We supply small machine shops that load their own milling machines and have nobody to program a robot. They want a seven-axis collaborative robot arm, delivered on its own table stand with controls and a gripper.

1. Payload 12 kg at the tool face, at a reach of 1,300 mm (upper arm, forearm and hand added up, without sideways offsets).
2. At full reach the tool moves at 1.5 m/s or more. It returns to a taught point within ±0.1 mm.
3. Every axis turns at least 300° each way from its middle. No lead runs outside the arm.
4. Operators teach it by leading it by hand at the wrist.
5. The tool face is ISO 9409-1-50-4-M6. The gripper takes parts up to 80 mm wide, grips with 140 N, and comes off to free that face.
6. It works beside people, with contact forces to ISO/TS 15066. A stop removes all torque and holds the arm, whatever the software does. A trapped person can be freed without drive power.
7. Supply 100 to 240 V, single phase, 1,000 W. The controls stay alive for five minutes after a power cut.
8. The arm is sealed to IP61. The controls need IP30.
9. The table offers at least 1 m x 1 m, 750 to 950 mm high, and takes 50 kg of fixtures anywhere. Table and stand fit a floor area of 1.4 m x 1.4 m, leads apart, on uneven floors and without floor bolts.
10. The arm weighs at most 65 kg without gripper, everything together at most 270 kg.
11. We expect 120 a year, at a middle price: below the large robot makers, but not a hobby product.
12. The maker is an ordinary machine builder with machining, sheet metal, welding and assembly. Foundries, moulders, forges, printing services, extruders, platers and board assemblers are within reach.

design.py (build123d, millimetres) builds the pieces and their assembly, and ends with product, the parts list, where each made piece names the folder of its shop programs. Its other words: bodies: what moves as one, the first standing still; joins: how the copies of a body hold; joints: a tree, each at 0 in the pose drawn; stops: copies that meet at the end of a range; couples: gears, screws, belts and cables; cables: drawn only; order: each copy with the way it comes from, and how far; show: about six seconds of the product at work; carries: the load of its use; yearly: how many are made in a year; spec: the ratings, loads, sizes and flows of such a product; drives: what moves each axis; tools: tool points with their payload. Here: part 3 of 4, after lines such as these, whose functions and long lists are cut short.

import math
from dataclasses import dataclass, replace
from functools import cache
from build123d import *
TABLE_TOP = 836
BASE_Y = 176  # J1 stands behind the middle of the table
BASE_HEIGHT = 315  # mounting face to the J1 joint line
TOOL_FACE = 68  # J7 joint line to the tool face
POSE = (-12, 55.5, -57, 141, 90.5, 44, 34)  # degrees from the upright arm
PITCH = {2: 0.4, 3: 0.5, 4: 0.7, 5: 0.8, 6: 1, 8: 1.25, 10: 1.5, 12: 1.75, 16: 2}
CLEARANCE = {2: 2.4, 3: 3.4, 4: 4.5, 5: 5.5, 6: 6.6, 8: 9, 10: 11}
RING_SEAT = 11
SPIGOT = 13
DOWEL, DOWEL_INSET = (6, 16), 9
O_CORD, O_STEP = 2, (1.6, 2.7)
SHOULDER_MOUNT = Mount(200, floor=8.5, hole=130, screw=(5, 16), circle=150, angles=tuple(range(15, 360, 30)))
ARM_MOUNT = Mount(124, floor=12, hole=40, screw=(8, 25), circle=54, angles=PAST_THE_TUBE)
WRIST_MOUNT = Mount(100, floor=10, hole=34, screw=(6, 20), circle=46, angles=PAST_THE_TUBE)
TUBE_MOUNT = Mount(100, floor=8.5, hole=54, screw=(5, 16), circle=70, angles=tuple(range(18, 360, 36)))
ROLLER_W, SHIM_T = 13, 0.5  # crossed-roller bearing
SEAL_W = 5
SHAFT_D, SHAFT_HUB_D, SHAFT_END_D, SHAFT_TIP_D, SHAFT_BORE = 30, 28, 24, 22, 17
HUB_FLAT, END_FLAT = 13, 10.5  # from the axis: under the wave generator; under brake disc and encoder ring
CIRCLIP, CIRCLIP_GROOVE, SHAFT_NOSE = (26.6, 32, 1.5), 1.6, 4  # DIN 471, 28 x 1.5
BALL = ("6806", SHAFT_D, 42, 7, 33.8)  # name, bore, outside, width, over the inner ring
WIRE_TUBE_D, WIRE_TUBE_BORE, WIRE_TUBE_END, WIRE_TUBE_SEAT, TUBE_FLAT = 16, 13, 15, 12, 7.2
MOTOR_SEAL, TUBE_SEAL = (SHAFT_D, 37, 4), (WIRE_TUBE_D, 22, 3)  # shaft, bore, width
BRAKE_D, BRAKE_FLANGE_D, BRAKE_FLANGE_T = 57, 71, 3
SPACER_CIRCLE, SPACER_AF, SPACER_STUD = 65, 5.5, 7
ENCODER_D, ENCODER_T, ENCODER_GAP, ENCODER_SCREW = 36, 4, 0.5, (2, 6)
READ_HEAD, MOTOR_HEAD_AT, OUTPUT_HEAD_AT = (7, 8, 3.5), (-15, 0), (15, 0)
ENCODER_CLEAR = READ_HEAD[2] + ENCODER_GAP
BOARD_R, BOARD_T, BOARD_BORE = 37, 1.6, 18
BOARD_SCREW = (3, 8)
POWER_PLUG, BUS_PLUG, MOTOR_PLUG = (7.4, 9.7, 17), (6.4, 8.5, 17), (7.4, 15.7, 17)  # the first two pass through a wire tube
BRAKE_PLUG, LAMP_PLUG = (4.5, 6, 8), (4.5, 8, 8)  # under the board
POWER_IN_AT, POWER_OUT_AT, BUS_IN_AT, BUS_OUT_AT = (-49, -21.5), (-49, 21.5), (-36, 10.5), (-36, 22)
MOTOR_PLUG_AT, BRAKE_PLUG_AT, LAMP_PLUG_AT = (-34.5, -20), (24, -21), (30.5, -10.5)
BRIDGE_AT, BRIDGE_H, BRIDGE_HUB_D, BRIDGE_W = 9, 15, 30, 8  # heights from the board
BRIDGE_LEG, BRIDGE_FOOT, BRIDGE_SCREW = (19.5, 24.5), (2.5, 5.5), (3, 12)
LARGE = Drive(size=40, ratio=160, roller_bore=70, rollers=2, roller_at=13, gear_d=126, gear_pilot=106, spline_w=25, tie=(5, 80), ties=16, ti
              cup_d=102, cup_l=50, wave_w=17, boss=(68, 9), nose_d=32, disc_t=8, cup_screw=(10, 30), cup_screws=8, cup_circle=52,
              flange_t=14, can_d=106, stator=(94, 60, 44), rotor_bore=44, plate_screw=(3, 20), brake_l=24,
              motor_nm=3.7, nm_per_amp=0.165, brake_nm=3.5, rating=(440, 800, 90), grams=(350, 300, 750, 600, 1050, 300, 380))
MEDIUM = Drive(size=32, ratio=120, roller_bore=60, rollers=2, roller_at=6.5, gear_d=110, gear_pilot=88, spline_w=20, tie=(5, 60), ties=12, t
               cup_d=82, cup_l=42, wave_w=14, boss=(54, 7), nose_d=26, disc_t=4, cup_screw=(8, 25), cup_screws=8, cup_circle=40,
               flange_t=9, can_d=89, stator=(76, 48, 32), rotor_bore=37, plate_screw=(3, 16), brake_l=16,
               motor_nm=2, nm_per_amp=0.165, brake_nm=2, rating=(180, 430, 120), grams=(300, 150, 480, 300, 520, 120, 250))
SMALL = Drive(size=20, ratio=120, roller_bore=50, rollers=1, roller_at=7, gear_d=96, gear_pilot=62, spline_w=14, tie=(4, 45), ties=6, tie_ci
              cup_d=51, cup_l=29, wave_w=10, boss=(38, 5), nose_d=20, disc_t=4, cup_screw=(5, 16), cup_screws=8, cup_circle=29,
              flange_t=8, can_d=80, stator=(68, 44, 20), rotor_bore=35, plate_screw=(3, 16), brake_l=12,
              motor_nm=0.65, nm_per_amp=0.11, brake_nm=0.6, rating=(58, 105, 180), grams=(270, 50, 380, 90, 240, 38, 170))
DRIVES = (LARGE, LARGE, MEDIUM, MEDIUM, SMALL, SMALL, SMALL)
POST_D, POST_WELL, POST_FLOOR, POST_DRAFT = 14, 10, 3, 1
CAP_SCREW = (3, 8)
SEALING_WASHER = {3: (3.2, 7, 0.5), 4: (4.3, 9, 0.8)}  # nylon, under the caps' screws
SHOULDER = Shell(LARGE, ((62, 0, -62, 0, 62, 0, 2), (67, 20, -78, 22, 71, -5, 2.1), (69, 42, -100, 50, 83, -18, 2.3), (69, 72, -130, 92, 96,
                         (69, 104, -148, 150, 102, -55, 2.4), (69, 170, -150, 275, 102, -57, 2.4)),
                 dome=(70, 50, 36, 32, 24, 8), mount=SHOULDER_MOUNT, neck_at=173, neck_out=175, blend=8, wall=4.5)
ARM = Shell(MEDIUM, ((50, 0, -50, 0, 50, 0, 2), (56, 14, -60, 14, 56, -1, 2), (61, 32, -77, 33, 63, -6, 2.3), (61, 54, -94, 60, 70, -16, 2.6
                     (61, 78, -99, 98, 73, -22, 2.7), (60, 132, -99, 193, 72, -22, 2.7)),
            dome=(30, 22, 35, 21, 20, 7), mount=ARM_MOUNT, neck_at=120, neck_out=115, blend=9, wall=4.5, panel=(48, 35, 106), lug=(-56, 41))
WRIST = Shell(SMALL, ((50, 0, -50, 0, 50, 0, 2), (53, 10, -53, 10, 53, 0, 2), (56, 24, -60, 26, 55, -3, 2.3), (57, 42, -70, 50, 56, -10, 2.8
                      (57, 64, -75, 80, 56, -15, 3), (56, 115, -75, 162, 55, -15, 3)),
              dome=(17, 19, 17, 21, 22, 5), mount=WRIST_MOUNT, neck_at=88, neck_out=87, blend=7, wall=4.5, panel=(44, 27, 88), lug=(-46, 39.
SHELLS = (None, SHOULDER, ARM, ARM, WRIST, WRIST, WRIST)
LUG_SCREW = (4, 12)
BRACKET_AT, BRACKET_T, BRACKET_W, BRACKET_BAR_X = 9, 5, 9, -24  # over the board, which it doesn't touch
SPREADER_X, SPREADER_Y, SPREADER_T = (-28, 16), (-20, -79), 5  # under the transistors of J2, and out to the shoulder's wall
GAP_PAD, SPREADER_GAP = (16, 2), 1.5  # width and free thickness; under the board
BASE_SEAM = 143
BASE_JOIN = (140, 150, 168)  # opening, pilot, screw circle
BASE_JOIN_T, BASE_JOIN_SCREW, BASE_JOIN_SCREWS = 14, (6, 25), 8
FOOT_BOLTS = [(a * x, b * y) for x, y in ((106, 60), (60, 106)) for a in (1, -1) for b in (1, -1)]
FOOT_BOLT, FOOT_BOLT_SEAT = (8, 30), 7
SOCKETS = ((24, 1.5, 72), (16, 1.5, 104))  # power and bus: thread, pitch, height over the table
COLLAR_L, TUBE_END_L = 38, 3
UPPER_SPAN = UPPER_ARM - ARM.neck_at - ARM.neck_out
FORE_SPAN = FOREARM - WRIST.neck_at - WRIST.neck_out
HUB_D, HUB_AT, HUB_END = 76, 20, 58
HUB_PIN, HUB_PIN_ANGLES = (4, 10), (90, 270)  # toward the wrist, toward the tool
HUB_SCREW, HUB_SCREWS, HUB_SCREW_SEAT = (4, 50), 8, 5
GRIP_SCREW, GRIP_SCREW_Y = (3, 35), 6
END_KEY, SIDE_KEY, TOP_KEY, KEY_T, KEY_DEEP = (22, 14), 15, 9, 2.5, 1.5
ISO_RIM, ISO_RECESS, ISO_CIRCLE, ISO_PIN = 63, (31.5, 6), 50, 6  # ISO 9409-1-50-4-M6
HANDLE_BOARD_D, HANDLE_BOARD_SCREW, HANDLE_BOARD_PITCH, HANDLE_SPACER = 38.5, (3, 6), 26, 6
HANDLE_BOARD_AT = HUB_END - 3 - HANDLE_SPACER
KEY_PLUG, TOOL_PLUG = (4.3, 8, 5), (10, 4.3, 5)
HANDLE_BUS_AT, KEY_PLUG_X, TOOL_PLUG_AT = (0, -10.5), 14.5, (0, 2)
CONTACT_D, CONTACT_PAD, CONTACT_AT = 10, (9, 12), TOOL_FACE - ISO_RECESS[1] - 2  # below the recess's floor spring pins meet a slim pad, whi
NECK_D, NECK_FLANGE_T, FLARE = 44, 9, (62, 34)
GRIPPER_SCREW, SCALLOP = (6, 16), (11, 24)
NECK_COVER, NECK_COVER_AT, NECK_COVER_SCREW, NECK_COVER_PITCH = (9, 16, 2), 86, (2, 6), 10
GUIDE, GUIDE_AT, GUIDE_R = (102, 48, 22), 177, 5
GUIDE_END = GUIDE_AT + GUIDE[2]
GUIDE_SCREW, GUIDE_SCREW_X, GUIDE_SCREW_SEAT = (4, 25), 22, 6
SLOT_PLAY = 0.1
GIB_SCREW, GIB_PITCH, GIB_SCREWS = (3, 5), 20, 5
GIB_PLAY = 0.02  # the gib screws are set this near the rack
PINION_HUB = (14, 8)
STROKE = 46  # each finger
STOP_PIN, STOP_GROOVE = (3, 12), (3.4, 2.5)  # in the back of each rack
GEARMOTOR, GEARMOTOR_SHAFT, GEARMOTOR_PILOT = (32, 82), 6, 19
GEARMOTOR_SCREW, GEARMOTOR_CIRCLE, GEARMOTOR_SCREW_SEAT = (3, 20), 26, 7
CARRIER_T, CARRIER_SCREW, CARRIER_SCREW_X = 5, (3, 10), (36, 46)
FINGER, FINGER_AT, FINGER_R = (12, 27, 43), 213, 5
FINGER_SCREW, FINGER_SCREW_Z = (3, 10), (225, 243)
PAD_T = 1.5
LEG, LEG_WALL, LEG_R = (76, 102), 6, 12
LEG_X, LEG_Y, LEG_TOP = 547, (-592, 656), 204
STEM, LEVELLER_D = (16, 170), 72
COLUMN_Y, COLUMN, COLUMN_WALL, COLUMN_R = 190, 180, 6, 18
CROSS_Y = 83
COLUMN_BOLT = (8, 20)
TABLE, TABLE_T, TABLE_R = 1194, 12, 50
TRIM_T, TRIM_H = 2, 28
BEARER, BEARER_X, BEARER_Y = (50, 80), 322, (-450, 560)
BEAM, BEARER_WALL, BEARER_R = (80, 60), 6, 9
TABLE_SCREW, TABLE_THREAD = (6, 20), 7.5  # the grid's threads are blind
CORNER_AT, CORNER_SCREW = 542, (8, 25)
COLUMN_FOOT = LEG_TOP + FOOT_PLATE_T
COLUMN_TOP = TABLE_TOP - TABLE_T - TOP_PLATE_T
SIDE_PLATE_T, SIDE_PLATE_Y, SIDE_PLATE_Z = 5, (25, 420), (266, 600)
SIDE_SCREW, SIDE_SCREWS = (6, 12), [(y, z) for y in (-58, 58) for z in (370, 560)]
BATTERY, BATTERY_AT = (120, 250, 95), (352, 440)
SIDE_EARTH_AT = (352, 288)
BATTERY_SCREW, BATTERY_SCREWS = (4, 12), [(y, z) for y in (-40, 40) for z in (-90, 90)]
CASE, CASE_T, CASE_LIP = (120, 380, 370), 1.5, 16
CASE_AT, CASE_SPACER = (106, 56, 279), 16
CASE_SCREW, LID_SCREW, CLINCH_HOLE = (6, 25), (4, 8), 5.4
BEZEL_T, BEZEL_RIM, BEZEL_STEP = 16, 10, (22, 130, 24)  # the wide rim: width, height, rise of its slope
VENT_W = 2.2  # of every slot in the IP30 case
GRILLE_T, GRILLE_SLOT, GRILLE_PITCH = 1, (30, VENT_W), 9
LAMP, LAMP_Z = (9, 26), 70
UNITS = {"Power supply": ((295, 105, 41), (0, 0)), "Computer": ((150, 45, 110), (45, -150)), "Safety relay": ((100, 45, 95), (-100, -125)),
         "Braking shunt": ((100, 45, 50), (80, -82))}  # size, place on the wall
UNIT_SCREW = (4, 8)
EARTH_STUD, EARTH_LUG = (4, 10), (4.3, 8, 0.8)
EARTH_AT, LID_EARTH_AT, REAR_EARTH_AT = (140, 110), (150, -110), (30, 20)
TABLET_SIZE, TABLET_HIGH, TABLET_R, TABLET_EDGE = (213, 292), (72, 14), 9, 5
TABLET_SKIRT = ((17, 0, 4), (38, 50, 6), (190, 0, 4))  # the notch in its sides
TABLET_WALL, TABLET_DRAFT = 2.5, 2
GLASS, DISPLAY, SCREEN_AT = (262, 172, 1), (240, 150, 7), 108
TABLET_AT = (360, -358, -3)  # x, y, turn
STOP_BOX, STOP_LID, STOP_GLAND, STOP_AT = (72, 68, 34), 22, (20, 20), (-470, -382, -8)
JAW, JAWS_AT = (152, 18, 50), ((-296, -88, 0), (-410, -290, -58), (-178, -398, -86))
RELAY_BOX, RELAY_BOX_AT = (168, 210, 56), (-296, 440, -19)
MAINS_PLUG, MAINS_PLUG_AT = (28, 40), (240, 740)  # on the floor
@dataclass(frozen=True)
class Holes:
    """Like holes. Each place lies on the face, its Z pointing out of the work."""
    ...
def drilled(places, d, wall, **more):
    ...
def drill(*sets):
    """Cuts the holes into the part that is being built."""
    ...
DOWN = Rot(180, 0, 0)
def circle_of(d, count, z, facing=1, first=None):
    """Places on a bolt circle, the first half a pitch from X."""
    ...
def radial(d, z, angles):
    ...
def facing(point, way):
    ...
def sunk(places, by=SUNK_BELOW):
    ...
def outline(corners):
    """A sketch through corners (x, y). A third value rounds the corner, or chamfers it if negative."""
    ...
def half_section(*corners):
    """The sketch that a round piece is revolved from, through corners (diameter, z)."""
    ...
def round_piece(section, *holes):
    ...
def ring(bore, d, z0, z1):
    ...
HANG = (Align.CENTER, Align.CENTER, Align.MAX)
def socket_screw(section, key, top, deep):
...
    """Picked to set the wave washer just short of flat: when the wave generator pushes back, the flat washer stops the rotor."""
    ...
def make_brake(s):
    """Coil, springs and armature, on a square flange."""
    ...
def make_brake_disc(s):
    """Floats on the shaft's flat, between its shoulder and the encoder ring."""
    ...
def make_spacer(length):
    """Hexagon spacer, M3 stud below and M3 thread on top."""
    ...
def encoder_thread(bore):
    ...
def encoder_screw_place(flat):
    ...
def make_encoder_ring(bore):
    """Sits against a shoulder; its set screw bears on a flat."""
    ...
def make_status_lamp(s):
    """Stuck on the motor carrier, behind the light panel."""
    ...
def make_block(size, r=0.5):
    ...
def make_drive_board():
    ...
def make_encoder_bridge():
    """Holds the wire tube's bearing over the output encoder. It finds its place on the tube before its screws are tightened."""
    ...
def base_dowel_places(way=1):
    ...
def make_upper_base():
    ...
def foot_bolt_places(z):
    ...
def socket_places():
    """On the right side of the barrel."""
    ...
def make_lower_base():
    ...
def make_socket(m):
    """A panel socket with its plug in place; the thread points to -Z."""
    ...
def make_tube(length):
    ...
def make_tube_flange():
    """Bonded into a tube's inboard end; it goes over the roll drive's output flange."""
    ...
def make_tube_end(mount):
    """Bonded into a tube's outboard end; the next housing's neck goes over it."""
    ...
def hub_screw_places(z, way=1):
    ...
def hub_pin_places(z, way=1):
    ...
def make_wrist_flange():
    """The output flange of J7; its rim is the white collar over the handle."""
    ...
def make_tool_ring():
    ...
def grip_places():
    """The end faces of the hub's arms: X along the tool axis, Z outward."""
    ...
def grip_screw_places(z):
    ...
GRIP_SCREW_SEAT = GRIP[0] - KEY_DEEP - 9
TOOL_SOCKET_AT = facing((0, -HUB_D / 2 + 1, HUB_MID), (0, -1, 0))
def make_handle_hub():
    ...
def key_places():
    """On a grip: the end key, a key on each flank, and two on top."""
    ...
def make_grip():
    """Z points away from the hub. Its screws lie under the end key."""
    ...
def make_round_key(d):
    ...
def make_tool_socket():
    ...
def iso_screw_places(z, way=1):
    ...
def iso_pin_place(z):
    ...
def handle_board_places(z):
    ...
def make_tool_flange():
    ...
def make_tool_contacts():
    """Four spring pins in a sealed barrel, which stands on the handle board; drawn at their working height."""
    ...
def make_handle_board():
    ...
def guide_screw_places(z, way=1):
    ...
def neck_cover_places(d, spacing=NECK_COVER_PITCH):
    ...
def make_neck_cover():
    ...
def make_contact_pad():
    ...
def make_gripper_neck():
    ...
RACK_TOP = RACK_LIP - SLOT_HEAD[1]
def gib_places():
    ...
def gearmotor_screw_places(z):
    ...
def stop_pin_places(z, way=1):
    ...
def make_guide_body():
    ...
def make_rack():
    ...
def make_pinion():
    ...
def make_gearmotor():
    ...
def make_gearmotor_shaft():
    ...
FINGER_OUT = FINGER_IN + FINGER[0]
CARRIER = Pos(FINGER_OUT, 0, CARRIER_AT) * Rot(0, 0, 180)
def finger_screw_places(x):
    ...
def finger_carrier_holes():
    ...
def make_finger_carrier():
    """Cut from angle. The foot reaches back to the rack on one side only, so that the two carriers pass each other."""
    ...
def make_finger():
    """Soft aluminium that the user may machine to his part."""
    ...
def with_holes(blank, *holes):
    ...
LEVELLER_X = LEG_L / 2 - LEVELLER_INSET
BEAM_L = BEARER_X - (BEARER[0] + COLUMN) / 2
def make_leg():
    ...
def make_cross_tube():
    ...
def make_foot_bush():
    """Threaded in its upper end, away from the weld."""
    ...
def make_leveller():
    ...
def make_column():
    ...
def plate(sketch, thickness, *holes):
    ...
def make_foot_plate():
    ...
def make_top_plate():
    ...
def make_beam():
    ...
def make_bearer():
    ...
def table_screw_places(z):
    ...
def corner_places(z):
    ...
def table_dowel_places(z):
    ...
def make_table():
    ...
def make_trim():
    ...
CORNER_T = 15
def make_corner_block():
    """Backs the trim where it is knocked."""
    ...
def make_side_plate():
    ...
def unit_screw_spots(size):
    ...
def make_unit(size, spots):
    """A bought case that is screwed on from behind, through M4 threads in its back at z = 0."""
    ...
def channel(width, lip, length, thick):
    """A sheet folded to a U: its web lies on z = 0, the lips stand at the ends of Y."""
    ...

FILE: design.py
def case_wall_holes():
    """On the chassis' web, which faces the column: (diameter, places)."""
    mounts = [(COLUMN_Y + y - CASE_AT[1] - CASE[1] / 2, z - CASE_AT[2] - CASE[2] / 2) for y, z in SIDE_SCREWS]
    return (CLEARANCE[6], mounts), (CLEARANCE[4], [(x + a, y + b) for size, (x, y) in UNITS.values() for a, b in unit_screw_spots(size)]), (EARTH_STUD[0], [EARTH_AT])


LID_SCREW_X, LID_SCREW_Z = (-130, 130), CASE[0] - CASE_LIP / 2 - 3
END_SCREW_X, END_SCREW_Z = CASE[1] / 2 - 8, (25, 85)


def lip_places(xs, zs, half):
    return [facing((x, side * half, z), (0, side, 0)) for side in (1, -1) for x in xs for z in zs]


def make_chassis():
    """Wall, top and bottom in one."""
    half = CASE[2] / 2
    return with_holes(channel(CASE[2], CASE[0] - 2 * CASE_T - 1, CASE[1], CASE_T), *(drilled([Pos(x, y, CASE_T) for x, y in spots], d, CASE_T) for d, spots in case_wall_holes()),
                      drilled(lip_places(LID_SCREW_X, [LID_SCREW_Z], half), CLINCH_HOLE, CASE_T), drilled(lip_places((END_SCREW_X, -END_SCREW_X), END_SCREW_Z, half), CLEARANCE[3], CASE_T))


def make_lid():
    half = CASE[2] / 2 + CASE_T
    return with_holes(channel(2 * half, CASE_LIP, CASE[1], CASE_T), drilled(lip_places(LID_SCREW_X, [CASE[0] - LID_SCREW_Z], half), CLEARANCE[4], CASE_T),
                      drilled([Pos(*LID_EARTH_AT, CASE_T)], EARTH_STUD[0], CASE_T))


def window_sketch(grow=0):
    """The bezel's window; X runs across the case from the column's side, Y up from its middle."""
    wide, high, rise = BEZEL_STEP
    x0, x1, y = BEZEL_RIM - grow, CASE[0] - BEZEL_RIM + grow, CASE[2] / 2 - BEZEL_RIM - 4 + grow
    return outline([(x0, -y, 3), (x1 - wide, -y, 3), (x1 - wide, high - CASE[2] / 2), (x1 - 8, high + rise - CASE[2] / 2), (x1 - 8, y, 3), (x0, y, 3)])


LAMP_AT = (CASE[0] - BEZEL_RIM - 5, LAMP_Z - CASE[2] / 2)
GRILLE_DEEP = 4
GLAND, GLAND_NUT = (16, 1.5, 25), (24, 8)  # thread, pitch, length outside; flats and height
GLANDS = {"mains": (-35, 0), "power": (-35, -82), "bus": (-3, -114), "stop": (30, -114), "tablet": (-35, -150), "battery": (-3, -150)}
SPLIT_GLANDS, SPLIT_THREAD = 2, 12  # the last two, which take leads with moulded USB plugs
RELEASE_AT = (30, -60)  # the brake release button
TAPPING_HOLE, CASE_PLAY = 2.3, 0.1
CASE_INSIDE = CASE[2] / 2 - CASE_T - CASE_PLAY


def make_bezel():
    """Closes the front of the case; its four tabs reach in, at z < 0."""
    with BuildPart() as bezel:
        with BuildSketch():
            with Locations((CASE[0] / 2, 0)):
                RectangleRounded(CASE[0], CASE[2] + 2 * CASE_T, 5)
        extrude(amount=BEZEL_T)
        fillet(bezel.edges().group_by(Axis.Z)[-1], 3)
        with BuildSketch():
            with Locations((CASE[0] / 2, 0)):
                RectangleRounded(CASE[0] - 8, 2 * CASE_INSIDE - 24, 3)
        extrude(amount=BEZEL_T - GRILLE_DEEP - 3, mode=Mode.SUBTRACT)
        with Locations(*[(x, side * (CASE_INSIDE - 6), 0) for x in END_SCREW_Z for side in (1, -1)]):
            Box(14, 12, 15, align=HANG)
        drill(Holes(tuple(lip_places(END_SCREW_Z, [END_SCREW_X - CASE[1] / 2], CASE_INSIDE)), TAPPING_HOLE, 9))
        extrude(Pos(0, 0, BEZEL_T) * window_sketch(), GRILLE_DEEP, dir=(0, 0, -1), mode=Mode.SUBTRACT)
        extrude(window_sketch(-4), BEZEL_T, dir=(0, 0, 1), mode=Mode.SUBTRACT)
        with BuildSketch(Plane.XY.offset(BEZEL_T)):
            with Locations(LAMP_AT):
                SlotOverall(LAMP[1] + 0.4, LAMP[0] + 0.4, rotation=90)
        extrude(amount=-GRILLE_DEEP, mode=Mode.SUBTRACT)
        drill(drilled([Pos(*LAMP_AT, BEZEL_T)], 4, BEZEL_T))
    return bezel.part


REAR_PANEL_W = CASE[0] - 4 * CASE_T
REAR_SCREWS = [z - CASE[0] / 2 for z in END_SCREW_Z], [CASE[1] / 2 - END_SCREW_X]


def rear_panel_cuts():
    """Holes for the glands, the brake release and the earth stud, and vents."""
    with BuildSketch() as sketch:
        with Locations(*GLANDS.values(), RELEASE_AT):
            Circle(GLAND[0] / 2 + 0.25)
        with Locations(REAR_EARTH_AT):
            Circle(EARTH_STUD[0] / 2)
        with Locations((0, 100)), GridLocations(1, 5, 1, 23):
            SlotOverall(80, VENT_W)
    return sketch.sketch


def make_rear_panel():
    with BuildPart() as panel:
        add(channel(2 * CASE_INSIDE, CASE_LIP, REAR_PANEL_W, CASE_T))
        extrude(rear_panel_cuts(), CASE_T, dir=(0, 0, 1), mode=Mode.SUBTRACT)
        drill(drilled(lip_places(*REAR_SCREWS, CASE_INSIDE), TAPPING_HOLE, CASE_T))
    return panel.part


def grille_sketch():
    with BuildSketch() as sketch:
        add(window_sketch(-0.3))
        with Locations((BEZEL_RIM + 38, 0)), GridLocations(32, GRILLE_PITCH, 2, 34):
            SlotOverall(*GRILLE_SLOT, rotation=30, mode=Mode.SUBTRACT)
    return sketch.face()


def make_grille():
    return plate(grille_sketch(), GRILLE_T)


def make_lamp():
    with BuildPart() as lamp:
        with BuildSketch():
            SlotOverall(LAMP[1], LAMP[0], rotation=90)
        extrude(amount=GRILLE_DEEP + 1)
    return lamp.part


def make_gland(threaded=8):
    m, _, length = GLAND
    with BuildPart() as gland:
        add(make_nut(m - 2, 19, 3.5))
        revolve(half_section((10, -threaded), (m, -threaded), (m, 0), (15.2, 0), (15.2, 5.5), (21.3, 5.5), (21.3, 19), (20.1, 20.1), (15.2, length), (10, length)), Axis.Z)
    return gland.part


def make_release_button():
    """Shrouded, so that only a fingertip works it; the thread points to -Z."""
    m = GLAND[0]
    return round_piece(half_section((0, -24), (m - 3, -24), (m - 3, -12), (m, -12), (m, 0), (m + 6, 0), (m + 6, 8, -0.5), (m + 1, 8), (m + 1, 3), (m - 2, 3), (m - 2, 6, 1), (0, 6)))


def make_mains_plug():
    """With two blades and an earth pin; the cord leaves along +Z."""
    d, length = MAINS_PLUG
    with BuildPart() as plug:
        revolve(half_section((0, -length), (d, -length, 2), (d, -length / 2), (12, -8), (10, 0), (0, 0)), Axis.Z)
        with BuildSketch(Plane.XY.offset(-length)):
            with Locations((3, 6.35), (3, -6.35)):
                Rectangle(6.3, 1.5)
            with Locations((-8.9, 0)):
                Circle(2.4)
        extrude(amount=-17)
    return plug.part


def make_tapping_screw():
    return socket_screw(half_section((0, -9.5), (0.6, -9.5), (2.9, -7.2), (2.9, 0), (5.5, 0), (5.5, 2.4, -0.9), (0, 2.4)), 2, 2.4, 1.3)


# ================================================================ on the table
def screen_plane():
    """X runs across the screen, Y away from the user, up the slope."""
    slope = Vector(TABLET_SIZE[0], 0, TABLET_HIGH[1] - TABLET_HIGH[0]).normalized()
    return Plane(Vector(0, 0, TABLET_HIGH[0]) + slope * SCREEN_AT, x_dir=(0, 1, 0), z_dir=slope.cross(Vector(0, 1, 0)))


def tablet_body(wall=0):
    with BuildPart() as body:
        with BuildSketch(Plane.XY.offset(-1)):
            with Locations((TABLET_SIZE[0] / 2, 0)):
                RectangleRounded(TABLET_SIZE[0] - 2 * wall, TABLET_SIZE[1] - 2 * wall, TABLET_R - wall)
        extrude(amount=TABLET_HIGH[0] + 5, taper=TABLET_DRAFT)
        split(bisect_by=screen_plane().offset(-wall), keep=Keep.BOTTOM)
        fillet(body.faces().sort_by(Axis((0, 0, 0), screen_plane().z_dir))[-1].edges(), TABLET_EDGE - wall)
    return body.part


def tablet_zone():
    """All that lies above the rim."""
    with BuildPart() as zone:
        extrude(Plane.XZ * outline([(-50, 0), *TABLET_SKIRT, (270, 0), (270, 120), (-50, 120)]), TABLET_SIZE[1] / 2 + 50, both=True)
    return zone.part


def tablet_window():
    with BuildPart() as window:
        with BuildSketch(Plane.XY.offset(TABLET_HIGH[1])):
            with Locations((screen_plane().origin.X, 0)):
                RectangleRounded(DISPLAY[1], DISPLAY[0] + 2, 3)
        extrude(amount=TABLET_HIGH[0], taper=-1)
    return window.part


def make_tablet_case():
    """A moulded wedge, open underneath."""
    with BuildPart() as case:
        add(tablet_body())
        add(tablet_body(TABLET_WALL), mode=Mode.SUBTRACT)
        add(tablet_zone(), mode=Mode.INTERSECT)
        add(tablet_window(), mode=Mode.SUBTRACT)
    return case.part


def make_touch_screen():
    """The cover glass, with the display in its metal case behind it."""
    with BuildPart() as screen:
        add(make_block(GLASS, 4))
        add(DOWN * make_block(DISPLAY, 3))
    return screen.part


def make_stop_box():
    d, length = STOP_GLAND
    with BuildPart() as box:
        add(make_block(STOP_BOX, 6))
        add(facing((-STOP_BOX[0] / 2, 0, STOP_BOX[2] / 2), (-1, 0, 0)) * round_piece(half_section((0, 0), (d, 0), (d, length / 2), (d - 5, length, 2), (0, length))))
    return box.part


def make_stop_button():
    return round_piece(half_section((0, 0), (30, 0), (30, 10), (28, 10), (28, 26), (40, 28), (40, 36, 4), (0, 37)))


def make_jaw():
    """A vice jaw, as a workpiece."""
    big = [facing((x, -JAW[1] / 2, 35), (0, -1, 0)) for x in (-54, 54)]
    small = [facing((x, -JAW[1] / 2, 10), (0, -1, 0)) for x in (-66, -22, 22, 66)]
    return with_holes(make_block(JAW), drilled(big, 13, JAW[1], seat=(20, 9)), drilled(small, 8, JAW[1], seat=(14, 6)))


# ================================================================ where everything stands
SPANS = (0, 0, UPPER_SPAN, 0, FORE_SPAN, 0)
HOUSINGS = [Pos(0, BASE_Y, TABLE_TOP + BASE_HEIGHT) * Rot(0, 0, -90)]  # at each joint line, on the side that carries the motor
OUTPUTS = [HOUSINGS[0] * Rot(0, 0, 90 + POSE[0])]  # and on the side that turns
NECKS = []
for span, shell, angle in zip(SPANS, SHELLS[1:], POSE[1:]):
    NECKS.append(OUTPUTS[-1] * Pos(0, 0, span))
    HOUSINGS.append(NECKS[-1] * shell.neck.location.inverse())
    OUTPUTS.append(HOUSINGS[-1] * Rot(0, 0, angle))
BASE, HAND = HOUSINGS[0], OUTPUTS[6]
BOARDS = [at * Pos(0, 0, -s.board_at) * DOWN for at, s in zip(HOUSINGS, DRIVES)]
HANDLE_BOARD = HAND * Pos(0, 0, HANDLE_BOARD_AT) * DOWN
MOTOR_RING, OUTPUT_RING = Pos(0, 0, -ENCODER_CLEAR - ENCODER_T), Pos(0, 0, BOARD_T + ENCODER_CLEAR)
ENCODER_SCREWS = (MOTOR_RING * encoder_screw_place(END_FLAT), OUTPUT_RING * encoder_screw_place(TUBE_FLAT))
JOINTS = range(7)
CAPPED = range(2, 7)  # their caps have a light panel, and stand on a bracket

# Each coupling: place, mount, the joint that turns it
COUPLINGS = [(OUTPUTS[0], SHOULDER_MOUNT, 0), (OUTPUTS[1], ARM_MOUNT, 1), (OUTPUTS[2], TUBE_MOUNT, 2), (NECKS[2], ARM_MOUNT, 2),
             (OUTPUTS[3], WRIST_MOUNT, 3), (OUTPUTS[4], TUBE_MOUNT, 4), (NECKS[4], WRIST_MOUNT, 4), (OUTPUTS[5], WRIST_MOUNT, 5)]
HALF_IN = Pos(0, 0, -DOWEL[1] / 2)
UPPER_TUBE_L = UPPER_SPAN - RING_SEAT - COLLAR_L
FORE_TUBE_L = FORE_SPAN - RING_SEAT - TUBE_END_L
SIDES = (Pos(), Rot(0, 0, 180))
GRIPS = [HAND * arm for arm in grip_places()]

LEGS = [Pos(side * LEG_X, sum(LEG_Y) / 2, LEG_TOP - LEG[1] / 2) * Rot(0, 0, 90) for side in (1, -1)]
LEVELLERS = [(side * LEG_X, sum(LEG_Y) / 2 + end * LEVELLER_X) for side in (1, -1) for end in (1, -1)]
UNDER_TABLE = TABLE_TOP - TABLE_T
SIDE_PLATE = Plane((-COLUMN / 2 - SIDE_PLATE_T, 0, 0), x_dir=(0, 1, 0), z_dir=(1, 0, 0)).location
CASE_MID = CASE_AT[2] + CASE[2] / 2
CHASSIS = Plane((CASE_AT[0], CASE_AT[1] + CASE[1] / 2, CASE_MID), x_dir=(0, 1, 0), z_dir=(1, 0, 0)).location
FRONT = Plane((*CASE_AT[:2], CASE_MID), x_dir=(1, 0, 0), z_dir=(0, -1, 0)).location
REAR = FRONT * Pos(CASE[0] / 2, 0, -CASE[1])
LID = CHASSIS * Pos(0, 0, CASE[0]) * DOWN
EARTHS = [CHASSIS * Pos(*EARTH_AT), LID * Pos(*LID_EARTH_AT), REAR * Pos(*REAR_EARTH_AT), SIDE_PLATE * Pos(*SIDE_EARTH_AT)]
LUGS = [at * Pos(0, 0, sheet) for at, sheet in zip(EARTHS, (CASE_T, CASE_T, CASE_T, SIDE_PLATE_T))]
PLUG = Pos(*MAINS_PLUG_AT, MAINS_PLUG[0] / 2) * Rot(0, -90, 0)
CASE_MOUNTS = [CHASSIS * Pos(x, y) for x, y in case_wall_holes()[0][1]]
GLAND_PLACES = [REAR * Pos(*spot) * DOWN for spot in GLANDS.values()]
RELEASE = REAR * Pos(*RELEASE_AT) * DOWN
END_SCREWS = lip_places((END_SCREW_X, -END_SCREW_X), END_SCREW_Z, CASE[2] / 2)


def on_table(x, y, turn):
    return Pos(x, y, TABLE_TOP) * Rot(0, 0, turn)


TABLET, STOP = on_table(*TABLET_AT), on_table(*STOP_AT)


def copies(piece, places):
    return [place * piece for place in places]


def fitted(s, make, frames=HOUSINGS, places=(Pos(),)):
    """A piece of one drive size, in each joint that has this size."""
    return copies(make(s), [frame * place for frame, drive in zip(frames, DRIVES) if drive is s for place in places])


def in_each(piece, places, frames=HOUSINGS, joints=JOINTS):
    """A piece that all sizes share; places gives its places in a drive."""
    return copies(piece, [frames[j] * place for j in joints for place in places(DRIVES[j])])


def on_boards(piece, *places):
    return copies(piece, [board * place for board in BOARDS for place in places])


def covering(shell, make):
    return copies(make(shell), [frame for frame, own in zip(HOUSINGS, SHELLS) if own is shell])


def coupled(d):
    return [place for place, mount, _ in COUPLINGS if mount.ring_d == d]


def mount_screws(mount):
    return copies(make_cap_screw(*mount.screw), [at * place for at, own, _ in COUPLINGS if own is mount for place in mount_screw_places(mount, mount.floor_at)])


def behind_line(*depths):
    """Places on a drive's axis that face the cap."""
    return [Pos(0, 0, -depth) * DOWN for depth in depths]


def rotor_bearings(outer):
    return in_each(make_rotor_ball_ring(outer), lambda s: behind_line(s.front_ball_at, s.rear_ball_at))


def output_seals(s):
    return fitted(s, lambda s: make_lip_seal(s.land_d, s.seal_d, SEAL_W))


def gear_pins(s):
    return fitted(s, lambda s: make_dowel(*s.pin), places=pin_places(s, s.pin_at))


def brackets(shell):
    return copies(make_cap_bracket(shell), [board * Pos(0, 0, BOARD_T + BRACKET_AT) for board, own in zip(BOARDS, SHELLS) if own is shell])


def cup_screws(s):
    return fitted(s, lambda s: make_cap_screw(*s.cup_screw), OUTPUTS, circle_of(s.cup_circle, s.cup_screws, -s.nose_end, -1))


def tie_screws(s):
    return fitted(s, lambda s: make_cap_screw(*s.tie), places=circle_of(s.tie_circle, s.ties, -s.carrier_at - s.flange_t, -1))


def spacers(s):
    return fitted(s, lambda s: make_spacer(s.spacer_l), places=spacer_places(s.brake_at + BRAKE_FLANGE_T))


def o_rings(d):
    return copies(make_o_ring(d), [place * Pos(0, 0, SPIGOT - O_STEP[1] / 2) for place in coupled(d)])


def plate_screws(s):
    return fitted(s, lambda s: make_cap_screw(*s.plate_screw), places=circle_of(s.plate_circle, 4, -s.brake_at, -1))


def in_wells(piece, joints, above=0):
    """On the floors of the caps' wells."""
    return copies(piece, [HOUSINGS[j] * post * Pos(0, 0, POST_FLOOR + above) for j in joints for post in post_places(SHELLS[j])])


def unit(name):
    size, (x, y) = UNITS[name]
    return CHASSIS * Pos(x, y, CASE_T) * make_unit(size, unit_screw_spots(size))


if __name__ == "__main__":
    assembly = Compound(children=[
        *copies(make_leg(), LEGS),  # Leg
        *copies(make_cross_tube(), [Pos(0, COLUMN_Y, LEG_TOP - LEG[1] / 2) * side * Pos(0, -CROSS_Y) for side in SIDES]),  # Cross tube
        *copies(make_foot_bush(), [Pos(x, y, LEG_TOP - LEG[1]) for x, y in LEVELLERS]),  # Foot bush
        *copies(make_leveller(), [Pos(x, y) for x, y in LEVELLERS]),  # Levelling foot
        Pos(LEG_X + 12, LEG_Y[0] + 92, LEG_TOP) * round_piece(half_section((0, 0), (26, 0), (26, 9, 3), (0, 9))),  # Bubble level-1
        Pos(0, COLUMN_Y, LEG_TOP) * make_foot_plate(),  # Foot plate-1
        Pos(0, COLUMN_Y, COLUMN_FOOT) * make_column(),  # Column-1
        Pos(0, COLUMN_Y, COLUMN_TOP) * make_top_plate(),  # Top plate-1
        *copies(make_beam(), [Pos(side * (COLUMN + BEAM_L) / 2, COLUMN_Y, COLUMN_TOP - BEAM[1] / 2) for side in (1, -1)]),  # Beam
        *copies(make_bearer(), [Pos(side * BEARER_X, sum(BEARER_Y) / 2, UNDER_TABLE - BEARER[1] / 2) * Rot(0, 0, 90) for side in (1, -1)]),  # Bearer
        *copies(make_cap_screw(*COLUMN_BOLT), [Pos(x, COLUMN_Y + y, COLUMN_FOOT) for x, y in FOOT_BOLTS]),  # Column bolt
        Pos(0, 0, UNDER_TABLE) * make_table(),  # Table-1
        Pos(0, 0, TABLE_TOP) * make_trim(),  # Edge trim-1
        *copies(make_sunk_screw(*TABLE_SCREW), sunk(table_screw_places(TABLE_TOP))),  # Table screw
        *copies(make_corner_block(), corner_places(UNDER_TABLE - CORNER_T)),  # Corner block
        *copies(make_sunk_screw(*CORNER_SCREW), sunk(corner_places(TABLE_TOP))),  # Corner screw
        SIDE_PLATE * make_side_plate(),  # Side plate-1
        *copies(make_cap_screw(*SIDE_SCREW), [SIDE_PLATE * Pos(COLUMN_Y + y, z) * DOWN for y, z in SIDE_SCREWS]),  # Side plate screw
        SIDE_PLATE * Pos(*BATTERY_AT, SIDE_PLATE_T) * make_unit(BATTERY, BATTERY_SCREWS),  # Backup battery-1
        *copies(make_cap_screw(*BATTERY_SCREW), [SIDE_PLATE * Pos(*BATTERY_AT) * Pos(*spot) * DOWN for spot in BATTERY_SCREWS]),  # Battery screw

        CHASSIS * make_chassis(),  # Chassis-1
        LID * make_lid(),  # Case lid-1
        FRONT * make_bezel(),  # Front bezel-1
        REAR * make_rear_panel(),  # Rear panel-1
        FRONT * Pos(0, 0, BEZEL_T - GRILLE_DEEP) * make_grille(),  # Grille-1
        FRONT * Pos(*LAMP_AT, BEZEL_T - GRILLE_DEEP) * make_lamp(),  # Power lamp-1
        *copies(make_gland(), GLAND_PLACES[:-SPLIT_GLANDS]),  # Cable gland
        *copies(make_gland(SPLIT_THREAD), GLAND_PLACES[-SPLIT_GLANDS:]),  # Split gland
        RELEASE * make_release_button(),  # Brake release button-1
        *copies(make_nut(GLAND[0], *GLAND_NUT), [at * DOWN * Pos(0, 0, CASE_T) for at in (*GLAND_PLACES, RELEASE)]),  # Gland nut
        PLUG * make_mains_plug(),  # Mains plug-1
        unit("Power supply"),  # Power supply-1
        unit("Computer"),  # Computer-1
        unit("Safety relay"),  # Safety relay-1
        unit("Braking shunt"),  # Braking shunt-1
        *copies(make_cap_screw(*UNIT_SCREW), [CHASSIS * Pos(*spot) * DOWN for spot in case_wall_holes()[1][1]]),  # Unit screw
        *copies(make_stud(*EARTH_STUD), EARTHS),  # Earth stud
        *copies(make_washer(*EARTH_LUG), LUGS),  # Earth lug
        *copies(make_nut(EARTH_STUD[0], 7, 3.2), [at * Pos(0, 0, EARTH_LUG[2]) for at in LUGS]),  # Earth nut
        *copies(ring(CLEARANCE[6], 16, -CASE_SPACER, 0), CASE_MOUNTS),  # Case spacer
        *copies(make_cap_screw(*CASE_SCREW), [at * Pos(0, 0, CASE_T) for at in CASE_MOUNTS]),  # Case screw
        *copies(make_clinch_nut(), [CHASSIS * at * DOWN for at in lip_places(LID_SCREW_X, [LID_SCREW_Z], CASE[2] / 2 - CASE_T)]),  # Clinch nut
        *copies(make_cap_screw(*LID_SCREW), [CHASSIS * at for at in lip_places(LID_SCREW_X, [LID_SCREW_Z], CASE[2] / 2 + CASE_T)]),  # Lid screw
        *copies(make_tapping_screw(), [CHASSIS * at for at in END_SCREWS]),  # Bezel screw

        TABLET * make_tablet_case(),  # Tablet case-1
        TABLET * screen_plane().location * make_touch_screen(),  # Touch screen-1
        STOP * make_stop_box(),  # Stop box-1
        STOP * Pos(0, 0, STOP_BOX[2]) * make_block((*STOP_BOX[:2], STOP_LID), 6),  # Stop box lid-1
        STOP * Pos(0, 0, STOP_BOX[2] + STOP_LID) * make_stop_button(),  # Stop button-1
        *copies(make_jaw(), [on_table(*spot) for spot in JAWS_AT]),  # Vice jaw
        on_table(*RELAY_BOX_AT) * make_block(RELAY_BOX, 3),  # Relay box-1

        BASE * make_lower_base(),  # Lower base-1
        BASE * make_upper_base(),  # Upper base-1
        *copies(make_cap_screw(*FOOT_BOLT), [BASE * at for at in foot_bolt_places(FOOT_BOLT_SEAT - BASE_HEIGHT)]),  # Base bolt
        *copies(make_cap_screw(*BASE_JOIN_SCREW), [BASE * at for at in circle_of(BASE_JOIN[2], BASE_JOIN_SCREWS, -BASE_SEAM - BASE_JOIN_T, -1)]),  # Barrel screw
        *copies(make_dowel(*DOWEL), [at * HALF_IN for at in (*table_dowel_places(TABLE_TOP), *(BASE * place for place in base_dowel_places()))]),  # Base dowel
        BASE * socket_places()[0] * make_socket(SOCKETS[0][0]),  # Power socket-1
        BASE * socket_places()[1] * make_socket(SOCKETS[1][0]),  # Bus socket-1
        *covering(SHOULDER, make_housing),  # Shoulder housing
        *covering(ARM, make_housing),  # Arm housing
        *covering(WRIST, make_housing),  # Wrist housing
        *covering(SHOULDER, make_cap),  # Shoulder cap
        *covering(ARM, make_cap),  # Arm cap
        *covering(WRIST, make_cap),  # Wrist cap
        *covering(SHOULDER, make_gasket),  # Shoulder gasket
        *covering(ARM, make_gasket),  # Arm gasket
        *covering(WRIST, make_gasket),  # Wrist gasket
        *covering(ARM, make_light_panel),  # Arm light panel
        *covering(WRIST, make_light_panel),  # Wrist light panel
        *covering(ARM, lambda shell: make_status_lamp(shell.drive)),  # Arm status lamp
        *covering(WRIST, lambda shell: make_status_lamp(shell.drive)),  # Wrist status lamp
        *brackets(ARM),  # Arm cap bracket
        *brackets(WRIST),  # Wrist cap bracket
        *copies(make_cap_screw(*LUG_SCREW), [HOUSINGS[j] * lug for j in CAPPED for lug in bracket_lugs(SHELLS[j], BRACKET_T)]),  # Bracket screw
        BOARDS[1] * Pos(0, 0, -SPREADER_GAP - SPREADER_T) * make_heat_spreader(),  # Heat spreader-1
        BOARDS[1] * Pos(0, 0, -SPREADER_GAP) * make_gap_pad(),  # Gap pad-1
        *copies(make_cap_screw(*LUG_SCREW), [HOUSINGS[1] * lug for lug in spreader_lugs(SPREADER_T)]),  # Spreader screw
        *in_wells(make_washer(*SEALING_WASHER[4]), [1]),  # Shoulder cap washer
        *in_wells(make_cap_screw(*LUG_SCREW), [1], SEALING_WASHER[4][2]),  # Shoulder cap screw
        *in_wells(make_washer(*SEALING_WASHER[3]), CAPPED),  # Cap washer
        *in_wells(make_cap_screw(*CAP_SCREW), CAPPED, SEALING_WASHER[3][2]),  # Cap screw
        OUTPUTS[2] * Pos(0, 0, RING_SEAT) * make_tube(UPPER_TUBE_L),  # Upper tube-1
        OUTPUTS[4] * Pos(0, 0, RING_SEAT) * make_tube(FORE_TUBE_L),  # Forearm tube-1
        *copies(make_tube_flange(), OUTPUTS[2:5:2]),  # Tube flange
        NECKS[2] * make_tube_end(ARM_MOUNT),  # Elbow collar-1
        NECKS[4] * make_tube_end(WRIST_MOUNT),  # Forearm end-1

        *copies(make_joint_ring(200), coupled(200)),  # Joint ring 200
        coupled(124)[0] * make_joint_ring(124),  # Joint ring 124-1
        coupled(124)[1] * make_joint_ring(124),  # Collar ring-1
        *copies(make_joint_ring(100), coupled(100)),  # Joint ring 100
        *o_rings(200),  # O-ring 200
        *o_rings(124),  # O-ring 124
        *o_rings(100),  # O-ring 100

        *copies(make_dowel(*DOWEL), [at * place * HALF_IN for at, mount, _ in COUPLINGS for place in dowel_places(mount)]),  # Dowel
        *mount_screws(SHOULDER_MOUNT),  # Shoulder mount screw
        *mount_screws(ARM_MOUNT),  # Arm mount screw
        *mount_screws(WRIST_MOUNT),  # Wrist mount screw
        *mount_screws(TUBE_MOUNT),  # Tube mount screw

        OUTPUTS[0] * make_output_flange(LARGE, SHOULDER_MOUNT),  # Base output flange-1
        OUTPUTS[1] * make_output_flange(LARGE, ARM_MOUNT),  # Output flange 40-1
        *copies(make_output_flange(MEDIUM, WRIST_MOUNT, TUBE_MOUNT), OUTPUTS[2:4]),  # Output flange 32
        *copies(make_output_flange(SMALL, WRIST_MOUNT, TUBE_MOUNT), OUTPUTS[4:6]),  # Output flange 20
        HAND * make_wrist_flange(),  # Wrist flange-1
        *output_seals(LARGE),  # Lip seal 40
        *fitted(LARGE, lambda s: make_roller_ring(s, False)),  # Output bearing 40 inner
        *fitted(LARGE, lambda s: make_roller_ring(s, True)),  # Output bearing 40 outer
        *fitted(LARGE, lambda s: make_shim(s, False)),  # Inner shim 40
        *fitted(LARGE, lambda s: make_shim(s, True)),  # Outer shim 40
        *fitted(LARGE, make_gear_case),  # Gear case 40
        *gear_pins(LARGE),  # Gear pin 40
        *fitted(LARGE, make_clamp_disc, OUTPUTS),  # Clamp disc 40
        *fitted(LARGE, make_flexspline, OUTPUTS),  # Flexspline 40
        *cup_screws(LARGE),  # Cup screw 40
        *fitted(LARGE, make_wire_tube),  # Wire tube 40
        *fitted(LARGE, make_circular_spline),  # Circular spline 40
        *fitted(LARGE, make_wave_generator),  # Wave generator 40
        *fitted(LARGE, make_motor_carrier),  # Motor carrier 40
        *tie_screws(LARGE),  # Tie screw 40
        *fitted(LARGE, make_stator),  # Stator 40
        *fitted(LARGE, make_rotor),  # Rotor 40
        *fitted(LARGE, make_rotor_shaft),  # Rotor shaft 40
        *fitted(LARGE, make_rear_plate),  # Rear plate 40
        *plate_screws(LARGE),  # Plate screw 40
        *fitted(LARGE, make_brake),  # Brake 40
        *fitted(LARGE, make_brake_disc),  # Brake disc 40
        *spacers(LARGE),  # Board spacer 40
        *output_seals(MEDIUM),  # Lip seal 32
        *fitted(MEDIUM, lambda s: make_roller_ring(s, False)),  # Output bearing 32 inner
        *fitted(MEDIUM, lambda s: make_roller_ring(s, True)),  # Output bearing 32 outer
        *fitted(MEDIUM, lambda s: make_shim(s, False)),  # Inner shim 32
        *fitted(MEDIUM, lambda s: make_shim(s, True)),  # Outer shim 32
        *fitted(MEDIUM, make_gear_case),  # Gear case 32
        *gear_pins(MEDIUM),  # Gear pin 32
        *fitted(MEDIUM, make_clamp_disc, OUTPUTS),  # Clamp disc 32
        *fitted(MEDIUM, make_flexspline, OUTPUTS),  # Flexspline 32
        *cup_screws(MEDIUM),  # Cup screw 32
        *fitted(MEDIUM, make_wire_tube),  # Wire tube 32
        *fitted(MEDIUM, make_circular_spline),  # Circular spline 32
        *fitted(MEDIUM, make_wave_generator),  # Wave generator 32
        *fitted(MEDIUM, make_motor_carrier),  # Motor carrier 32
        *tie_screws(MEDIUM),  # Tie screw 32
        *fitted(MEDIUM, make_stator),  # Stator 32
        *fitted(MEDIUM, make_rotor),  # Rotor 32
        *fitted(MEDIUM, make_rotor_shaft),  # Rotor shaft 32
        *fitted(MEDIUM, make_rear_plate),  # Rear plate 32
        *plate_screws(MEDIUM),  # Plate screw 32
        *fitted(MEDIUM, make_brake),  # Brake 32
        *fitted(MEDIUM, make_brake_disc),  # Brake disc 32
        *spacers(MEDIUM),  # Board spacer 32
        *output_seals(SMALL),  # Lip seal 20
        *fitted(SMALL, lambda s: make_roller_ring(s, False)),  # Output bearing 20 inner
        *fitted(SMALL, lambda s: make_roller_ring(s, True)),  # Output bearing 20 outer
        *fitted(SMALL, lambda s: make_shim(s, False)),  # Inner shim 20
        *fitted(SMALL, lambda s: make_shim(s, True)),  # Outer shim 20
        *fitted(SMALL, make_gear_case),  # Gear case 20
        *gear_pins(SMALL),  # Gear pin 20
        *fitted(SMALL, make_clamp_disc, OUTPUTS),  # Clamp disc 20
        *fitted(SMALL, make_flexspline, OUTPUTS),  # Flexspline 20
        *cup_screws(SMALL),  # Cup screw 20
        *fitted(SMALL, make_wire_tube),  # Wire tube 20
        *fitted(SMALL, make_circular_spline),  # Circular spline 20
        *fitted(SMALL, make_wave_generator),  # Wave generator 20
        *fitted(SMALL, make_motor_carrier),  # Motor carrier 20
        *tie_screws(SMALL),  # Tie screw 20
        *fitted(SMALL, make_stator),  # Stator 20
        *fitted(SMALL, make_rotor),  # Rotor 20
        *fitted(SMALL, make_rotor_shaft),  # Rotor shaft 20
        *fitted(SMALL, make_rear_plate),  # Rear plate 20
        *plate_screws(SMALL),  # Plate screw 20
        *fitted(SMALL, make_brake),  # Brake 20
        *fitted(SMALL, make_brake_disc),  # Brake disc 20
        *spacers(SMALL),  # Board spacer 20
        *rotor_bearings(False),  # Rotor bearing inner
        *rotor_bearings(True),  # Rotor bearing outer
        *in_each(make_wave_spring(), lambda s: behind_line(s.rear_ball_at + BALL[3])),  # Wave spring
        *in_each(make_rotor_shim(), lambda s: behind_line(s.rear_ball_at + BALL[3])),  # Rotor shim
        *in_each(make_lip_seal(*MOTOR_SEAL), lambda s: behind_line(s.web_at + MOTOR_SEAL[2])),  # Motor seal
        *in_each(make_lip_seal(*TUBE_SEAL), lambda s: behind_line(s.shaft_at + TUBE_SEAL[2])),  # Tube seal
        *in_each(make_circlip(), lambda s: behind_line(s.wave_at - CIRCLIP[2])),  # Circlip
        *on_boards(make_encoder_ring(SHAFT_TIP_D), MOTOR_RING),  # Motor encoder ring
        *on_boards(make_encoder_ring(WIRE_TUBE_END), OUTPUT_RING),  # Output encoder ring
        *on_boards(make_set_screw(*ENCODER_SCREW), *ENCODER_SCREWS),  # Encoder screw
        *on_boards(make_drive_board(), Pos()),  # Drive board
        *on_boards(make_block(READ_HEAD), Pos(*MOTOR_HEAD_AT) * DOWN),  # Motor read head
        *on_boards(make_block(READ_HEAD), Pos(*OUTPUT_HEAD_AT, BOARD_T)),  # Output read head
        *on_boards(make_block(POWER_PLUG), Pos(*POWER_IN_AT, BOARD_T), Pos(*POWER_OUT_AT, BOARD_T)),  # Power plug
        *on_boards(make_block(BUS_PLUG), Pos(*BUS_IN_AT, BOARD_T), Pos(*BUS_OUT_AT, BOARD_T)),  # Bus plug
        *on_boards(make_block(MOTOR_PLUG), Pos(*MOTOR_PLUG_AT, BOARD_T)),  # Motor plug
        *on_boards(make_block(BRAKE_PLUG), Pos(*BRAKE_PLUG_AT) * DOWN),  # Brake plug
        *on_boards(make_block(LAMP_PLUG), Pos(*LAMP_PLUG_AT) * DOWN),  # Lamp plug
        *on_boards(make_cap_screw(*BOARD_SCREW), *circle_of(SPACER_CIRCLE, 2, BOARD_T, first=0)),  # Board screw
        *on_boards(make_encoder_bridge(), Pos(0, 0, BOARD_T)),  # Encoder bridge
        *on_boards(make_tube_ball_ring(False), Pos(0, 0, BOARD_T + BRIDGE_AT)),  # Tube bearing inner
        *on_boards(make_tube_ball_ring(True), Pos(0, 0, BOARD_T + BRIDGE_AT)),  # Tube bearing outer
        *on_boards(make_cap_screw(*BRIDGE_SCREW), *circle_of(SPACER_CIRCLE, 2, BOARD_T + BRIDGE_FOOT[1])),  # Bridge screw

        HAND * make_tool_ring(),  # Tool ring-1
        HAND * make_handle_hub(),  # Handle hub-1
        *copies(make_grip(), GRIPS),  # Grip
        *copies(make_cap_screw(*GRIP_SCREW), [grip * at for grip in GRIPS for at in grip_screw_places(GRIP_SCREW_SEAT)]),  # Grip screw
        *copies(make_block((*END_KEY, KEY_T), 4), sunk([grip * key_places()[0] for grip in GRIPS], KEY_DEEP)),  # End key
        *copies(make_round_key(SIDE_KEY), sunk([grip * at for grip in GRIPS for at in key_places()[1]], KEY_DEEP)),  # Side key
        *copies(make_round_key(TOP_KEY), sunk([grip * at for grip in GRIPS for at in key_places()[2]], KEY_DEEP)),  # Top key
        HAND * TOOL_SOCKET_AT * Pos(0, 0, -1) * make_tool_socket(),  # Tool socket-1
        HAND * make_tool_flange(),  # Tool flange-1
        *copies(make_dowel(*HUB_PIN), [HAND * at for z in (HUB_AT, HUB_END) for at in hub_pin_places(z - HUB_PIN[1] / 2)]),  # Hub pin
        *copies(make_spacer(HANDLE_SPACER), [HAND * at for at in handle_board_places(HANDLE_BOARD_AT + HANDLE_SPACER)]),  # Handle spacer
        HANDLE_BOARD * make_handle_board(),  # Handle board-1
        HANDLE_BOARD * DOWN * make_tool_contacts(),  # Tool contacts-1
        HANDLE_BOARD * Pos(*HANDLE_BUS_AT, BOARD_T) * Rot(0, 0, 90) * make_block(BUS_PLUG),  # Handle plug-1
        *copies(make_block(KEY_PLUG), [HANDLE_BOARD * side * Pos(KEY_PLUG_X, 0, BOARD_T) for side in SIDES]),  # Key plug
        HANDLE_BOARD * Pos(*TOOL_PLUG_AT, BOARD_T) * make_block(TOOL_PLUG),  # Tool plug-1
        *copies(make_cap_screw(*HANDLE_BOARD_SCREW), [HAND * at for at in handle_board_places(HANDLE_BOARD_AT - BOARD_T)]),  # Handle board screw
        *copies(make_cap_screw(*HUB_SCREW), [HAND * at for at in hub_screw_places(TOOL_FACE - HUB_SCREW_SEAT)]),  # Hub screw

        HAND * iso_pin_place(TOOL_FACE - 6.5) * make_dowel(ISO_PIN, 12),  # Tool pin-1
        HAND * make_gripper_neck(),  # Gripper neck-1
        HAND * Pos(0, 0, CONTACT_AT) * make_contact_pad(),  # Contact pad-1
        HAND * make_neck_cover(),  # Neck cover-1
        *copies(make_cap_screw(*NECK_COVER_SCREW), [HAND * at for at in neck_cover_places(NECK_D + 2 * NECK_COVER[2])]),  # Neck cover screw
        *copies(make_cap_screw(*GRIPPER_SCREW), [HAND * at for at in iso_screw_places(TOOL_FACE + NECK_FLANGE_T)]),  # Gripper screw
        HAND * make_guide_body(),  # Guide body-1
        *copies(make_cap_screw(*GUIDE_SCREW), [HAND * at for at in guide_screw_places(GUIDE_END - GUIDE_SCREW_SEAT)]),  # Guide screw
        *copies(make_set_screw(*GIB_SCREW), [HAND * at for at in sunk(gib_places(), SLOT_PLAY - GIB_PLAY)]),  # Gib screw
        *copies(make_dowel(*STOP_PIN), [HAND * at for at in stop_pin_places(GUIDE_AT + 1)]),  # Stop pin
        HAND * make_gearmotor(),  # Gearmotor-1
        HAND * make_gearmotor_shaft(),  # Gearmotor shaft-1
        *copies(make_cap_screw(*GEARMOTOR_SCREW), [HAND * at for at in gearmotor_screw_places(GUIDE_END - GEARMOTOR_SCREW_SEAT)]),  # Gearmotor screw
        HAND * make_pinion(),  # Pinion-1
        HAND * radial(GEARMOTOR_SHAFT + 7, RACK_TOP - PINION_HUB[1] / 2, [0])[0] * make_set_screw(3, 4),  # Pinion screw-1
        *copies(make_rack(), [HAND * side for side in SIDES]),  # Rack
        *copies(make_finger_carrier(), [HAND * side * CARRIER for side in SIDES]),  # Finger carrier
        *copies(make_cap_screw(*CARRIER_SCREW), [HAND * side * CARRIER * at for side in SIDES for at in finger_carrier_holes()[0].places]),  # Carrier screw
        *copies(make_finger(), [HAND * side for side in SIDES]),  # Finger
        *copies(make_sunk_screw(*FINGER_SCREW), [HAND * side * at for side in SIDES for at in sunk(finger_screw_places(FINGER_OUT))]),  # Finger screw
        *copies(make_block((FINGER[2], FINGER[1], PAD_T), FINGER_R), [HAND * side * Pos(STROKE, 0, FINGER_AT + FINGER[2] / 2) * Rot(0, 90, 0) for side in SIDES]),  # Finger pad
    ])


# ================================================================ the product
WHITE, STAND_GREY = "gloss white paint", "#c9d1e2 paint"
AL, HARD_AL, CAST_AL, STEEL, NYLON = "aluminium 6061-T6", "aluminium 7075-T6", "aluminium A356", "mild steel S235", "PA12"
LINKS = ("stand", "shoulder", "upper arm root", "upper arm", "elbow", "forearm", "wrist", "hand")
AXES = ("J1 base", "J2 shoulder", "J3 upper arm roll", "J4 elbow", "J5 forearm roll", "J6 wrist bend", "J7 tool roll")
SHELL_NAMES = (None, "Shoulder", "Arm", "Arm", "Wrist", "Wrist", "Wrist")
OUTPUT_FLANGES = ("Base output flange-1", "Output flange 40-1", "Output flange 32-1", "Output flange 32-2", "Output flange 20-1", "Output flange 20-2", "Wrist flange-1")
JOINT_RINGS = ("Joint ring 200-1", "Joint ring 124-1", "Joint ring 100-1", "Collar ring-1", "Joint ring 100-2", "Joint ring 100-3", "Joint ring 100-4", "Joint ring 100-5")
MOUNT_SCREWS = {SHOULDER_MOUNT: "Shoulder mount screw", ARM_MOUNT: "Arm mount screw", WRIST_MOUNT: "Wrist mount screw", TUBE_MOUNT: "Tube mount screw"}
TUBES = {2: ("Tube flange-1", "Upper tube-1", "Elbow collar-1"), 4: ("Tube flange-2", "Forearm tube-1", "Forearm end-1")}


def made(name, material, finish, **more):
    return {name: {"folder": name.lower().replace(" ", "_"), "material": material, "finish": finish, **more}}


def bought(name, what, finish=None, material=None, grams=None, **more):
    details = {"finish": finish, "material": material, "grams": grams}
    return {name: {"bought": what, **{k: v for k, v in details.items() if v}, **more}}


def screws(standard, sizes):
    return {name: {"bought": f"{standard} M{m}x{length}"} for name, (m, length) in sizes.items()}


def thread(male, m, start, end, pitch=None):
    return {"male": male, "d": m, "pitch": pitch or PITCH[m], "from": list(start), "to": list(end)}


def spacer_threads(length):
    return [thread(True, 3, (0, 0, 0), (0, 0, -SPACER_STUD)), thread(False, 3, (0, 0, length), (0, 0, length - min(length - 1, 9)))]


def unit_threads(spots):
    return [thread(False, 4, (x, y, 0), (x, y, 9)) for x, y in spots]


def encoder_threads(bore):
    holes = encoder_thread(bore)
    return [thread(False, holes.d, place.position, (place * Pos(0, 0, -holes.depth)).position) for place in holes.places]


def drive_pieces(s):
    n, (roller, flex, spline, wave, stator, rotor, brake) = s.size, s.grams
    bearing = "matched pair of " * (s.rollers > 1) + f"crossed roller bearing RB{s.roller_bore}{ROLLER_W}, {s.roller_bore} x {s.roller_d} x {s.rollers * ROLLER_W}"
    gear = f"strain wave reducer set, size {n}, {s.ratio}:1"
    motor = f"frameless servo motor {s.stator[0]} mm, 48 V, {s.motor_nm} Nm, {s.nm_per_amp} Nm/A, with winding thermistor"
    holding = f"spring-applied brake 48 V 8 W, {s.brake_nm} Nm"
    shim = lambda outer: "steel shim ring {:g} x {:g}, picked from 0.4 to 0.6 mm".format(*shim_sizes(s, outer))
    return {**made(f"Clamp disc {n}", "steel C45", "blackened steel"), **made(f"Gear case {n}", AL, "aluminium"), **made(f"Motor carrier {n}", AL, "aluminium"),
            **made(f"Rear plate {n}", AL, "aluminium"), **made(f"Rotor shaft {n}", "steel C45", "steel"), **made(f"Wire tube {n}", "stainless steel 304", "stainless steel"),
            **bought(f"Lip seal {n}", f"rotary shaft lip seal {s.land_d} x {s.seal_d} x {SEAL_W}", "black rubber", "rubber NBR", 14),
            **bought(f"Output bearing {n} inner", bearing, "steel", "bearing steel 100Cr6", 0.45 * roller * s.rollers),
            **bought(f"Output bearing {n} outer", bearing, "steel", "bearing steel 100Cr6", 0.55 * roller * s.rollers),
            **bought(f"Inner shim {n}", shim(False), "steel", "spring steel"), **bought(f"Outer shim {n}", shim(True), "steel", "spring steel"),
            **bought(f"Gear pin {n}", "ISO2338 {}x{}".format(*s.pin)),
            **bought(f"Flexspline {n}", gear, "steel", "alloy steel 42CrMo4", flex), **bought(f"Circular spline {n}", gear, "blackened steel", "ductile iron", spline),
            **bought(f"Wave generator {n}", gear, "steel", "bearing steel 100Cr6", wave),
            **bought(f"Stator {n}", motor, "copper", "mild steel S235", stator), **bought(f"Rotor {n}", motor, "dark grey paint", "mild steel S235", rotor),
            **bought(f"Brake {n}", holding, "zinc steel", "mild steel S235", 0.85 * brake), **bought(f"Brake disc {n}", holding, "blackened steel", "mild steel S235", 0.15 * brake),
            **bought(f"Board spacer {n}", f"hexagon spacer M3 x {s.spacer_l:g}, male-female", "brass", "brass C360", threads=spacer_threads(s.spacer_l)),
            **screws("ISO4762", {f"Cup screw {n}": s.cup_screw, f"Tie screw {n}": s.tie, f"Plate screw {n}": s.plate_screw})}


GEARMOTOR_NAME = "geared DC servo motor 32 mm, 48 V 40 W, 3.2 Nm at 60 rpm, with driver, encoder and brake"
BALL_NAME = "sealed ball bearing {}-2RS C3, {} x {} x {}".format(*BALL)
STOP_NAME = "emergency stop station, two normally closed contacts, 24 V 1 A"
pieces = {
    **made("Leg", STEEL, STAND_GREY), **made("Cross tube", STEEL, STAND_GREY), **made("Foot bush", STEEL, "steel"), **made("Foot plate", STEEL, STAND_GREY),
    **made("Column", STEEL, STAND_GREY), **made("Top plate", STEEL, STAND_GREY), **made("Beam", STEEL, STAND_GREY), **made("Bearer", STEEL, STAND_GREY),
    **made("Side plate", STEEL, STAND_GREY), **made("Table", AL, "#8f8d88 anodised aluminium"), **made("Corner block", AL, "aluminium"),
    **bought("Levelling foot", f"levelling foot M{STEM[0]} x {STEM[1]}, base {LEVELLER_D}", "steel", STEEL, 520, threads=[thread(True, STEM[0], (0, 0, 40), (0, 0, STEM[1]))]),
    **bought("Bubble level", "self-adhesive bubble level 26 x 9", "#c5d957 plastic", "acrylic", 6),
    **bought("Edge trim", f"self-adhesive PVC edge band {TRIM_H} x {TRIM_T}", "black plastic", "PVC", 370),
    **bought("Backup battery", "uninterruptible power supply 100-240 V 1500 VA, with switch and fuse; 300 W for 10 minutes on its protected battery", "black paint", "steel DC01", 4500, threads=unit_threads(BATTERY_SCREWS)),

    **made("Chassis", "steel DC01", STAND_GREY), **made("Case lid", "steel DC01", STAND_GREY), **made("Front bezel", NYLON, STAND_GREY), **made("Rear panel", "steel DC01", STAND_GREY),
    **made("Grille", "steel DC01", "#1d5a2a paint"),
    **bought("Power lamp", "self-adhesive LED indicator 24 V, green", "#30e840 plastic", "PC", 3),
    **bought("Cable gland", f"GLAND M{GLAND[0]}", "black plastic"), **bought("Gland nut", "ISO4035 M{}x{}".format(*GLAND)),
    **bought("Split gland", f"split cable gland M{GLAND[0]} for leads with moulded plugs", "black plastic", "PA6", 9, threads=[thread(True, GLAND[0], (0, 0, 0), (0, 0, -SPLIT_THREAD), GLAND[1])]),
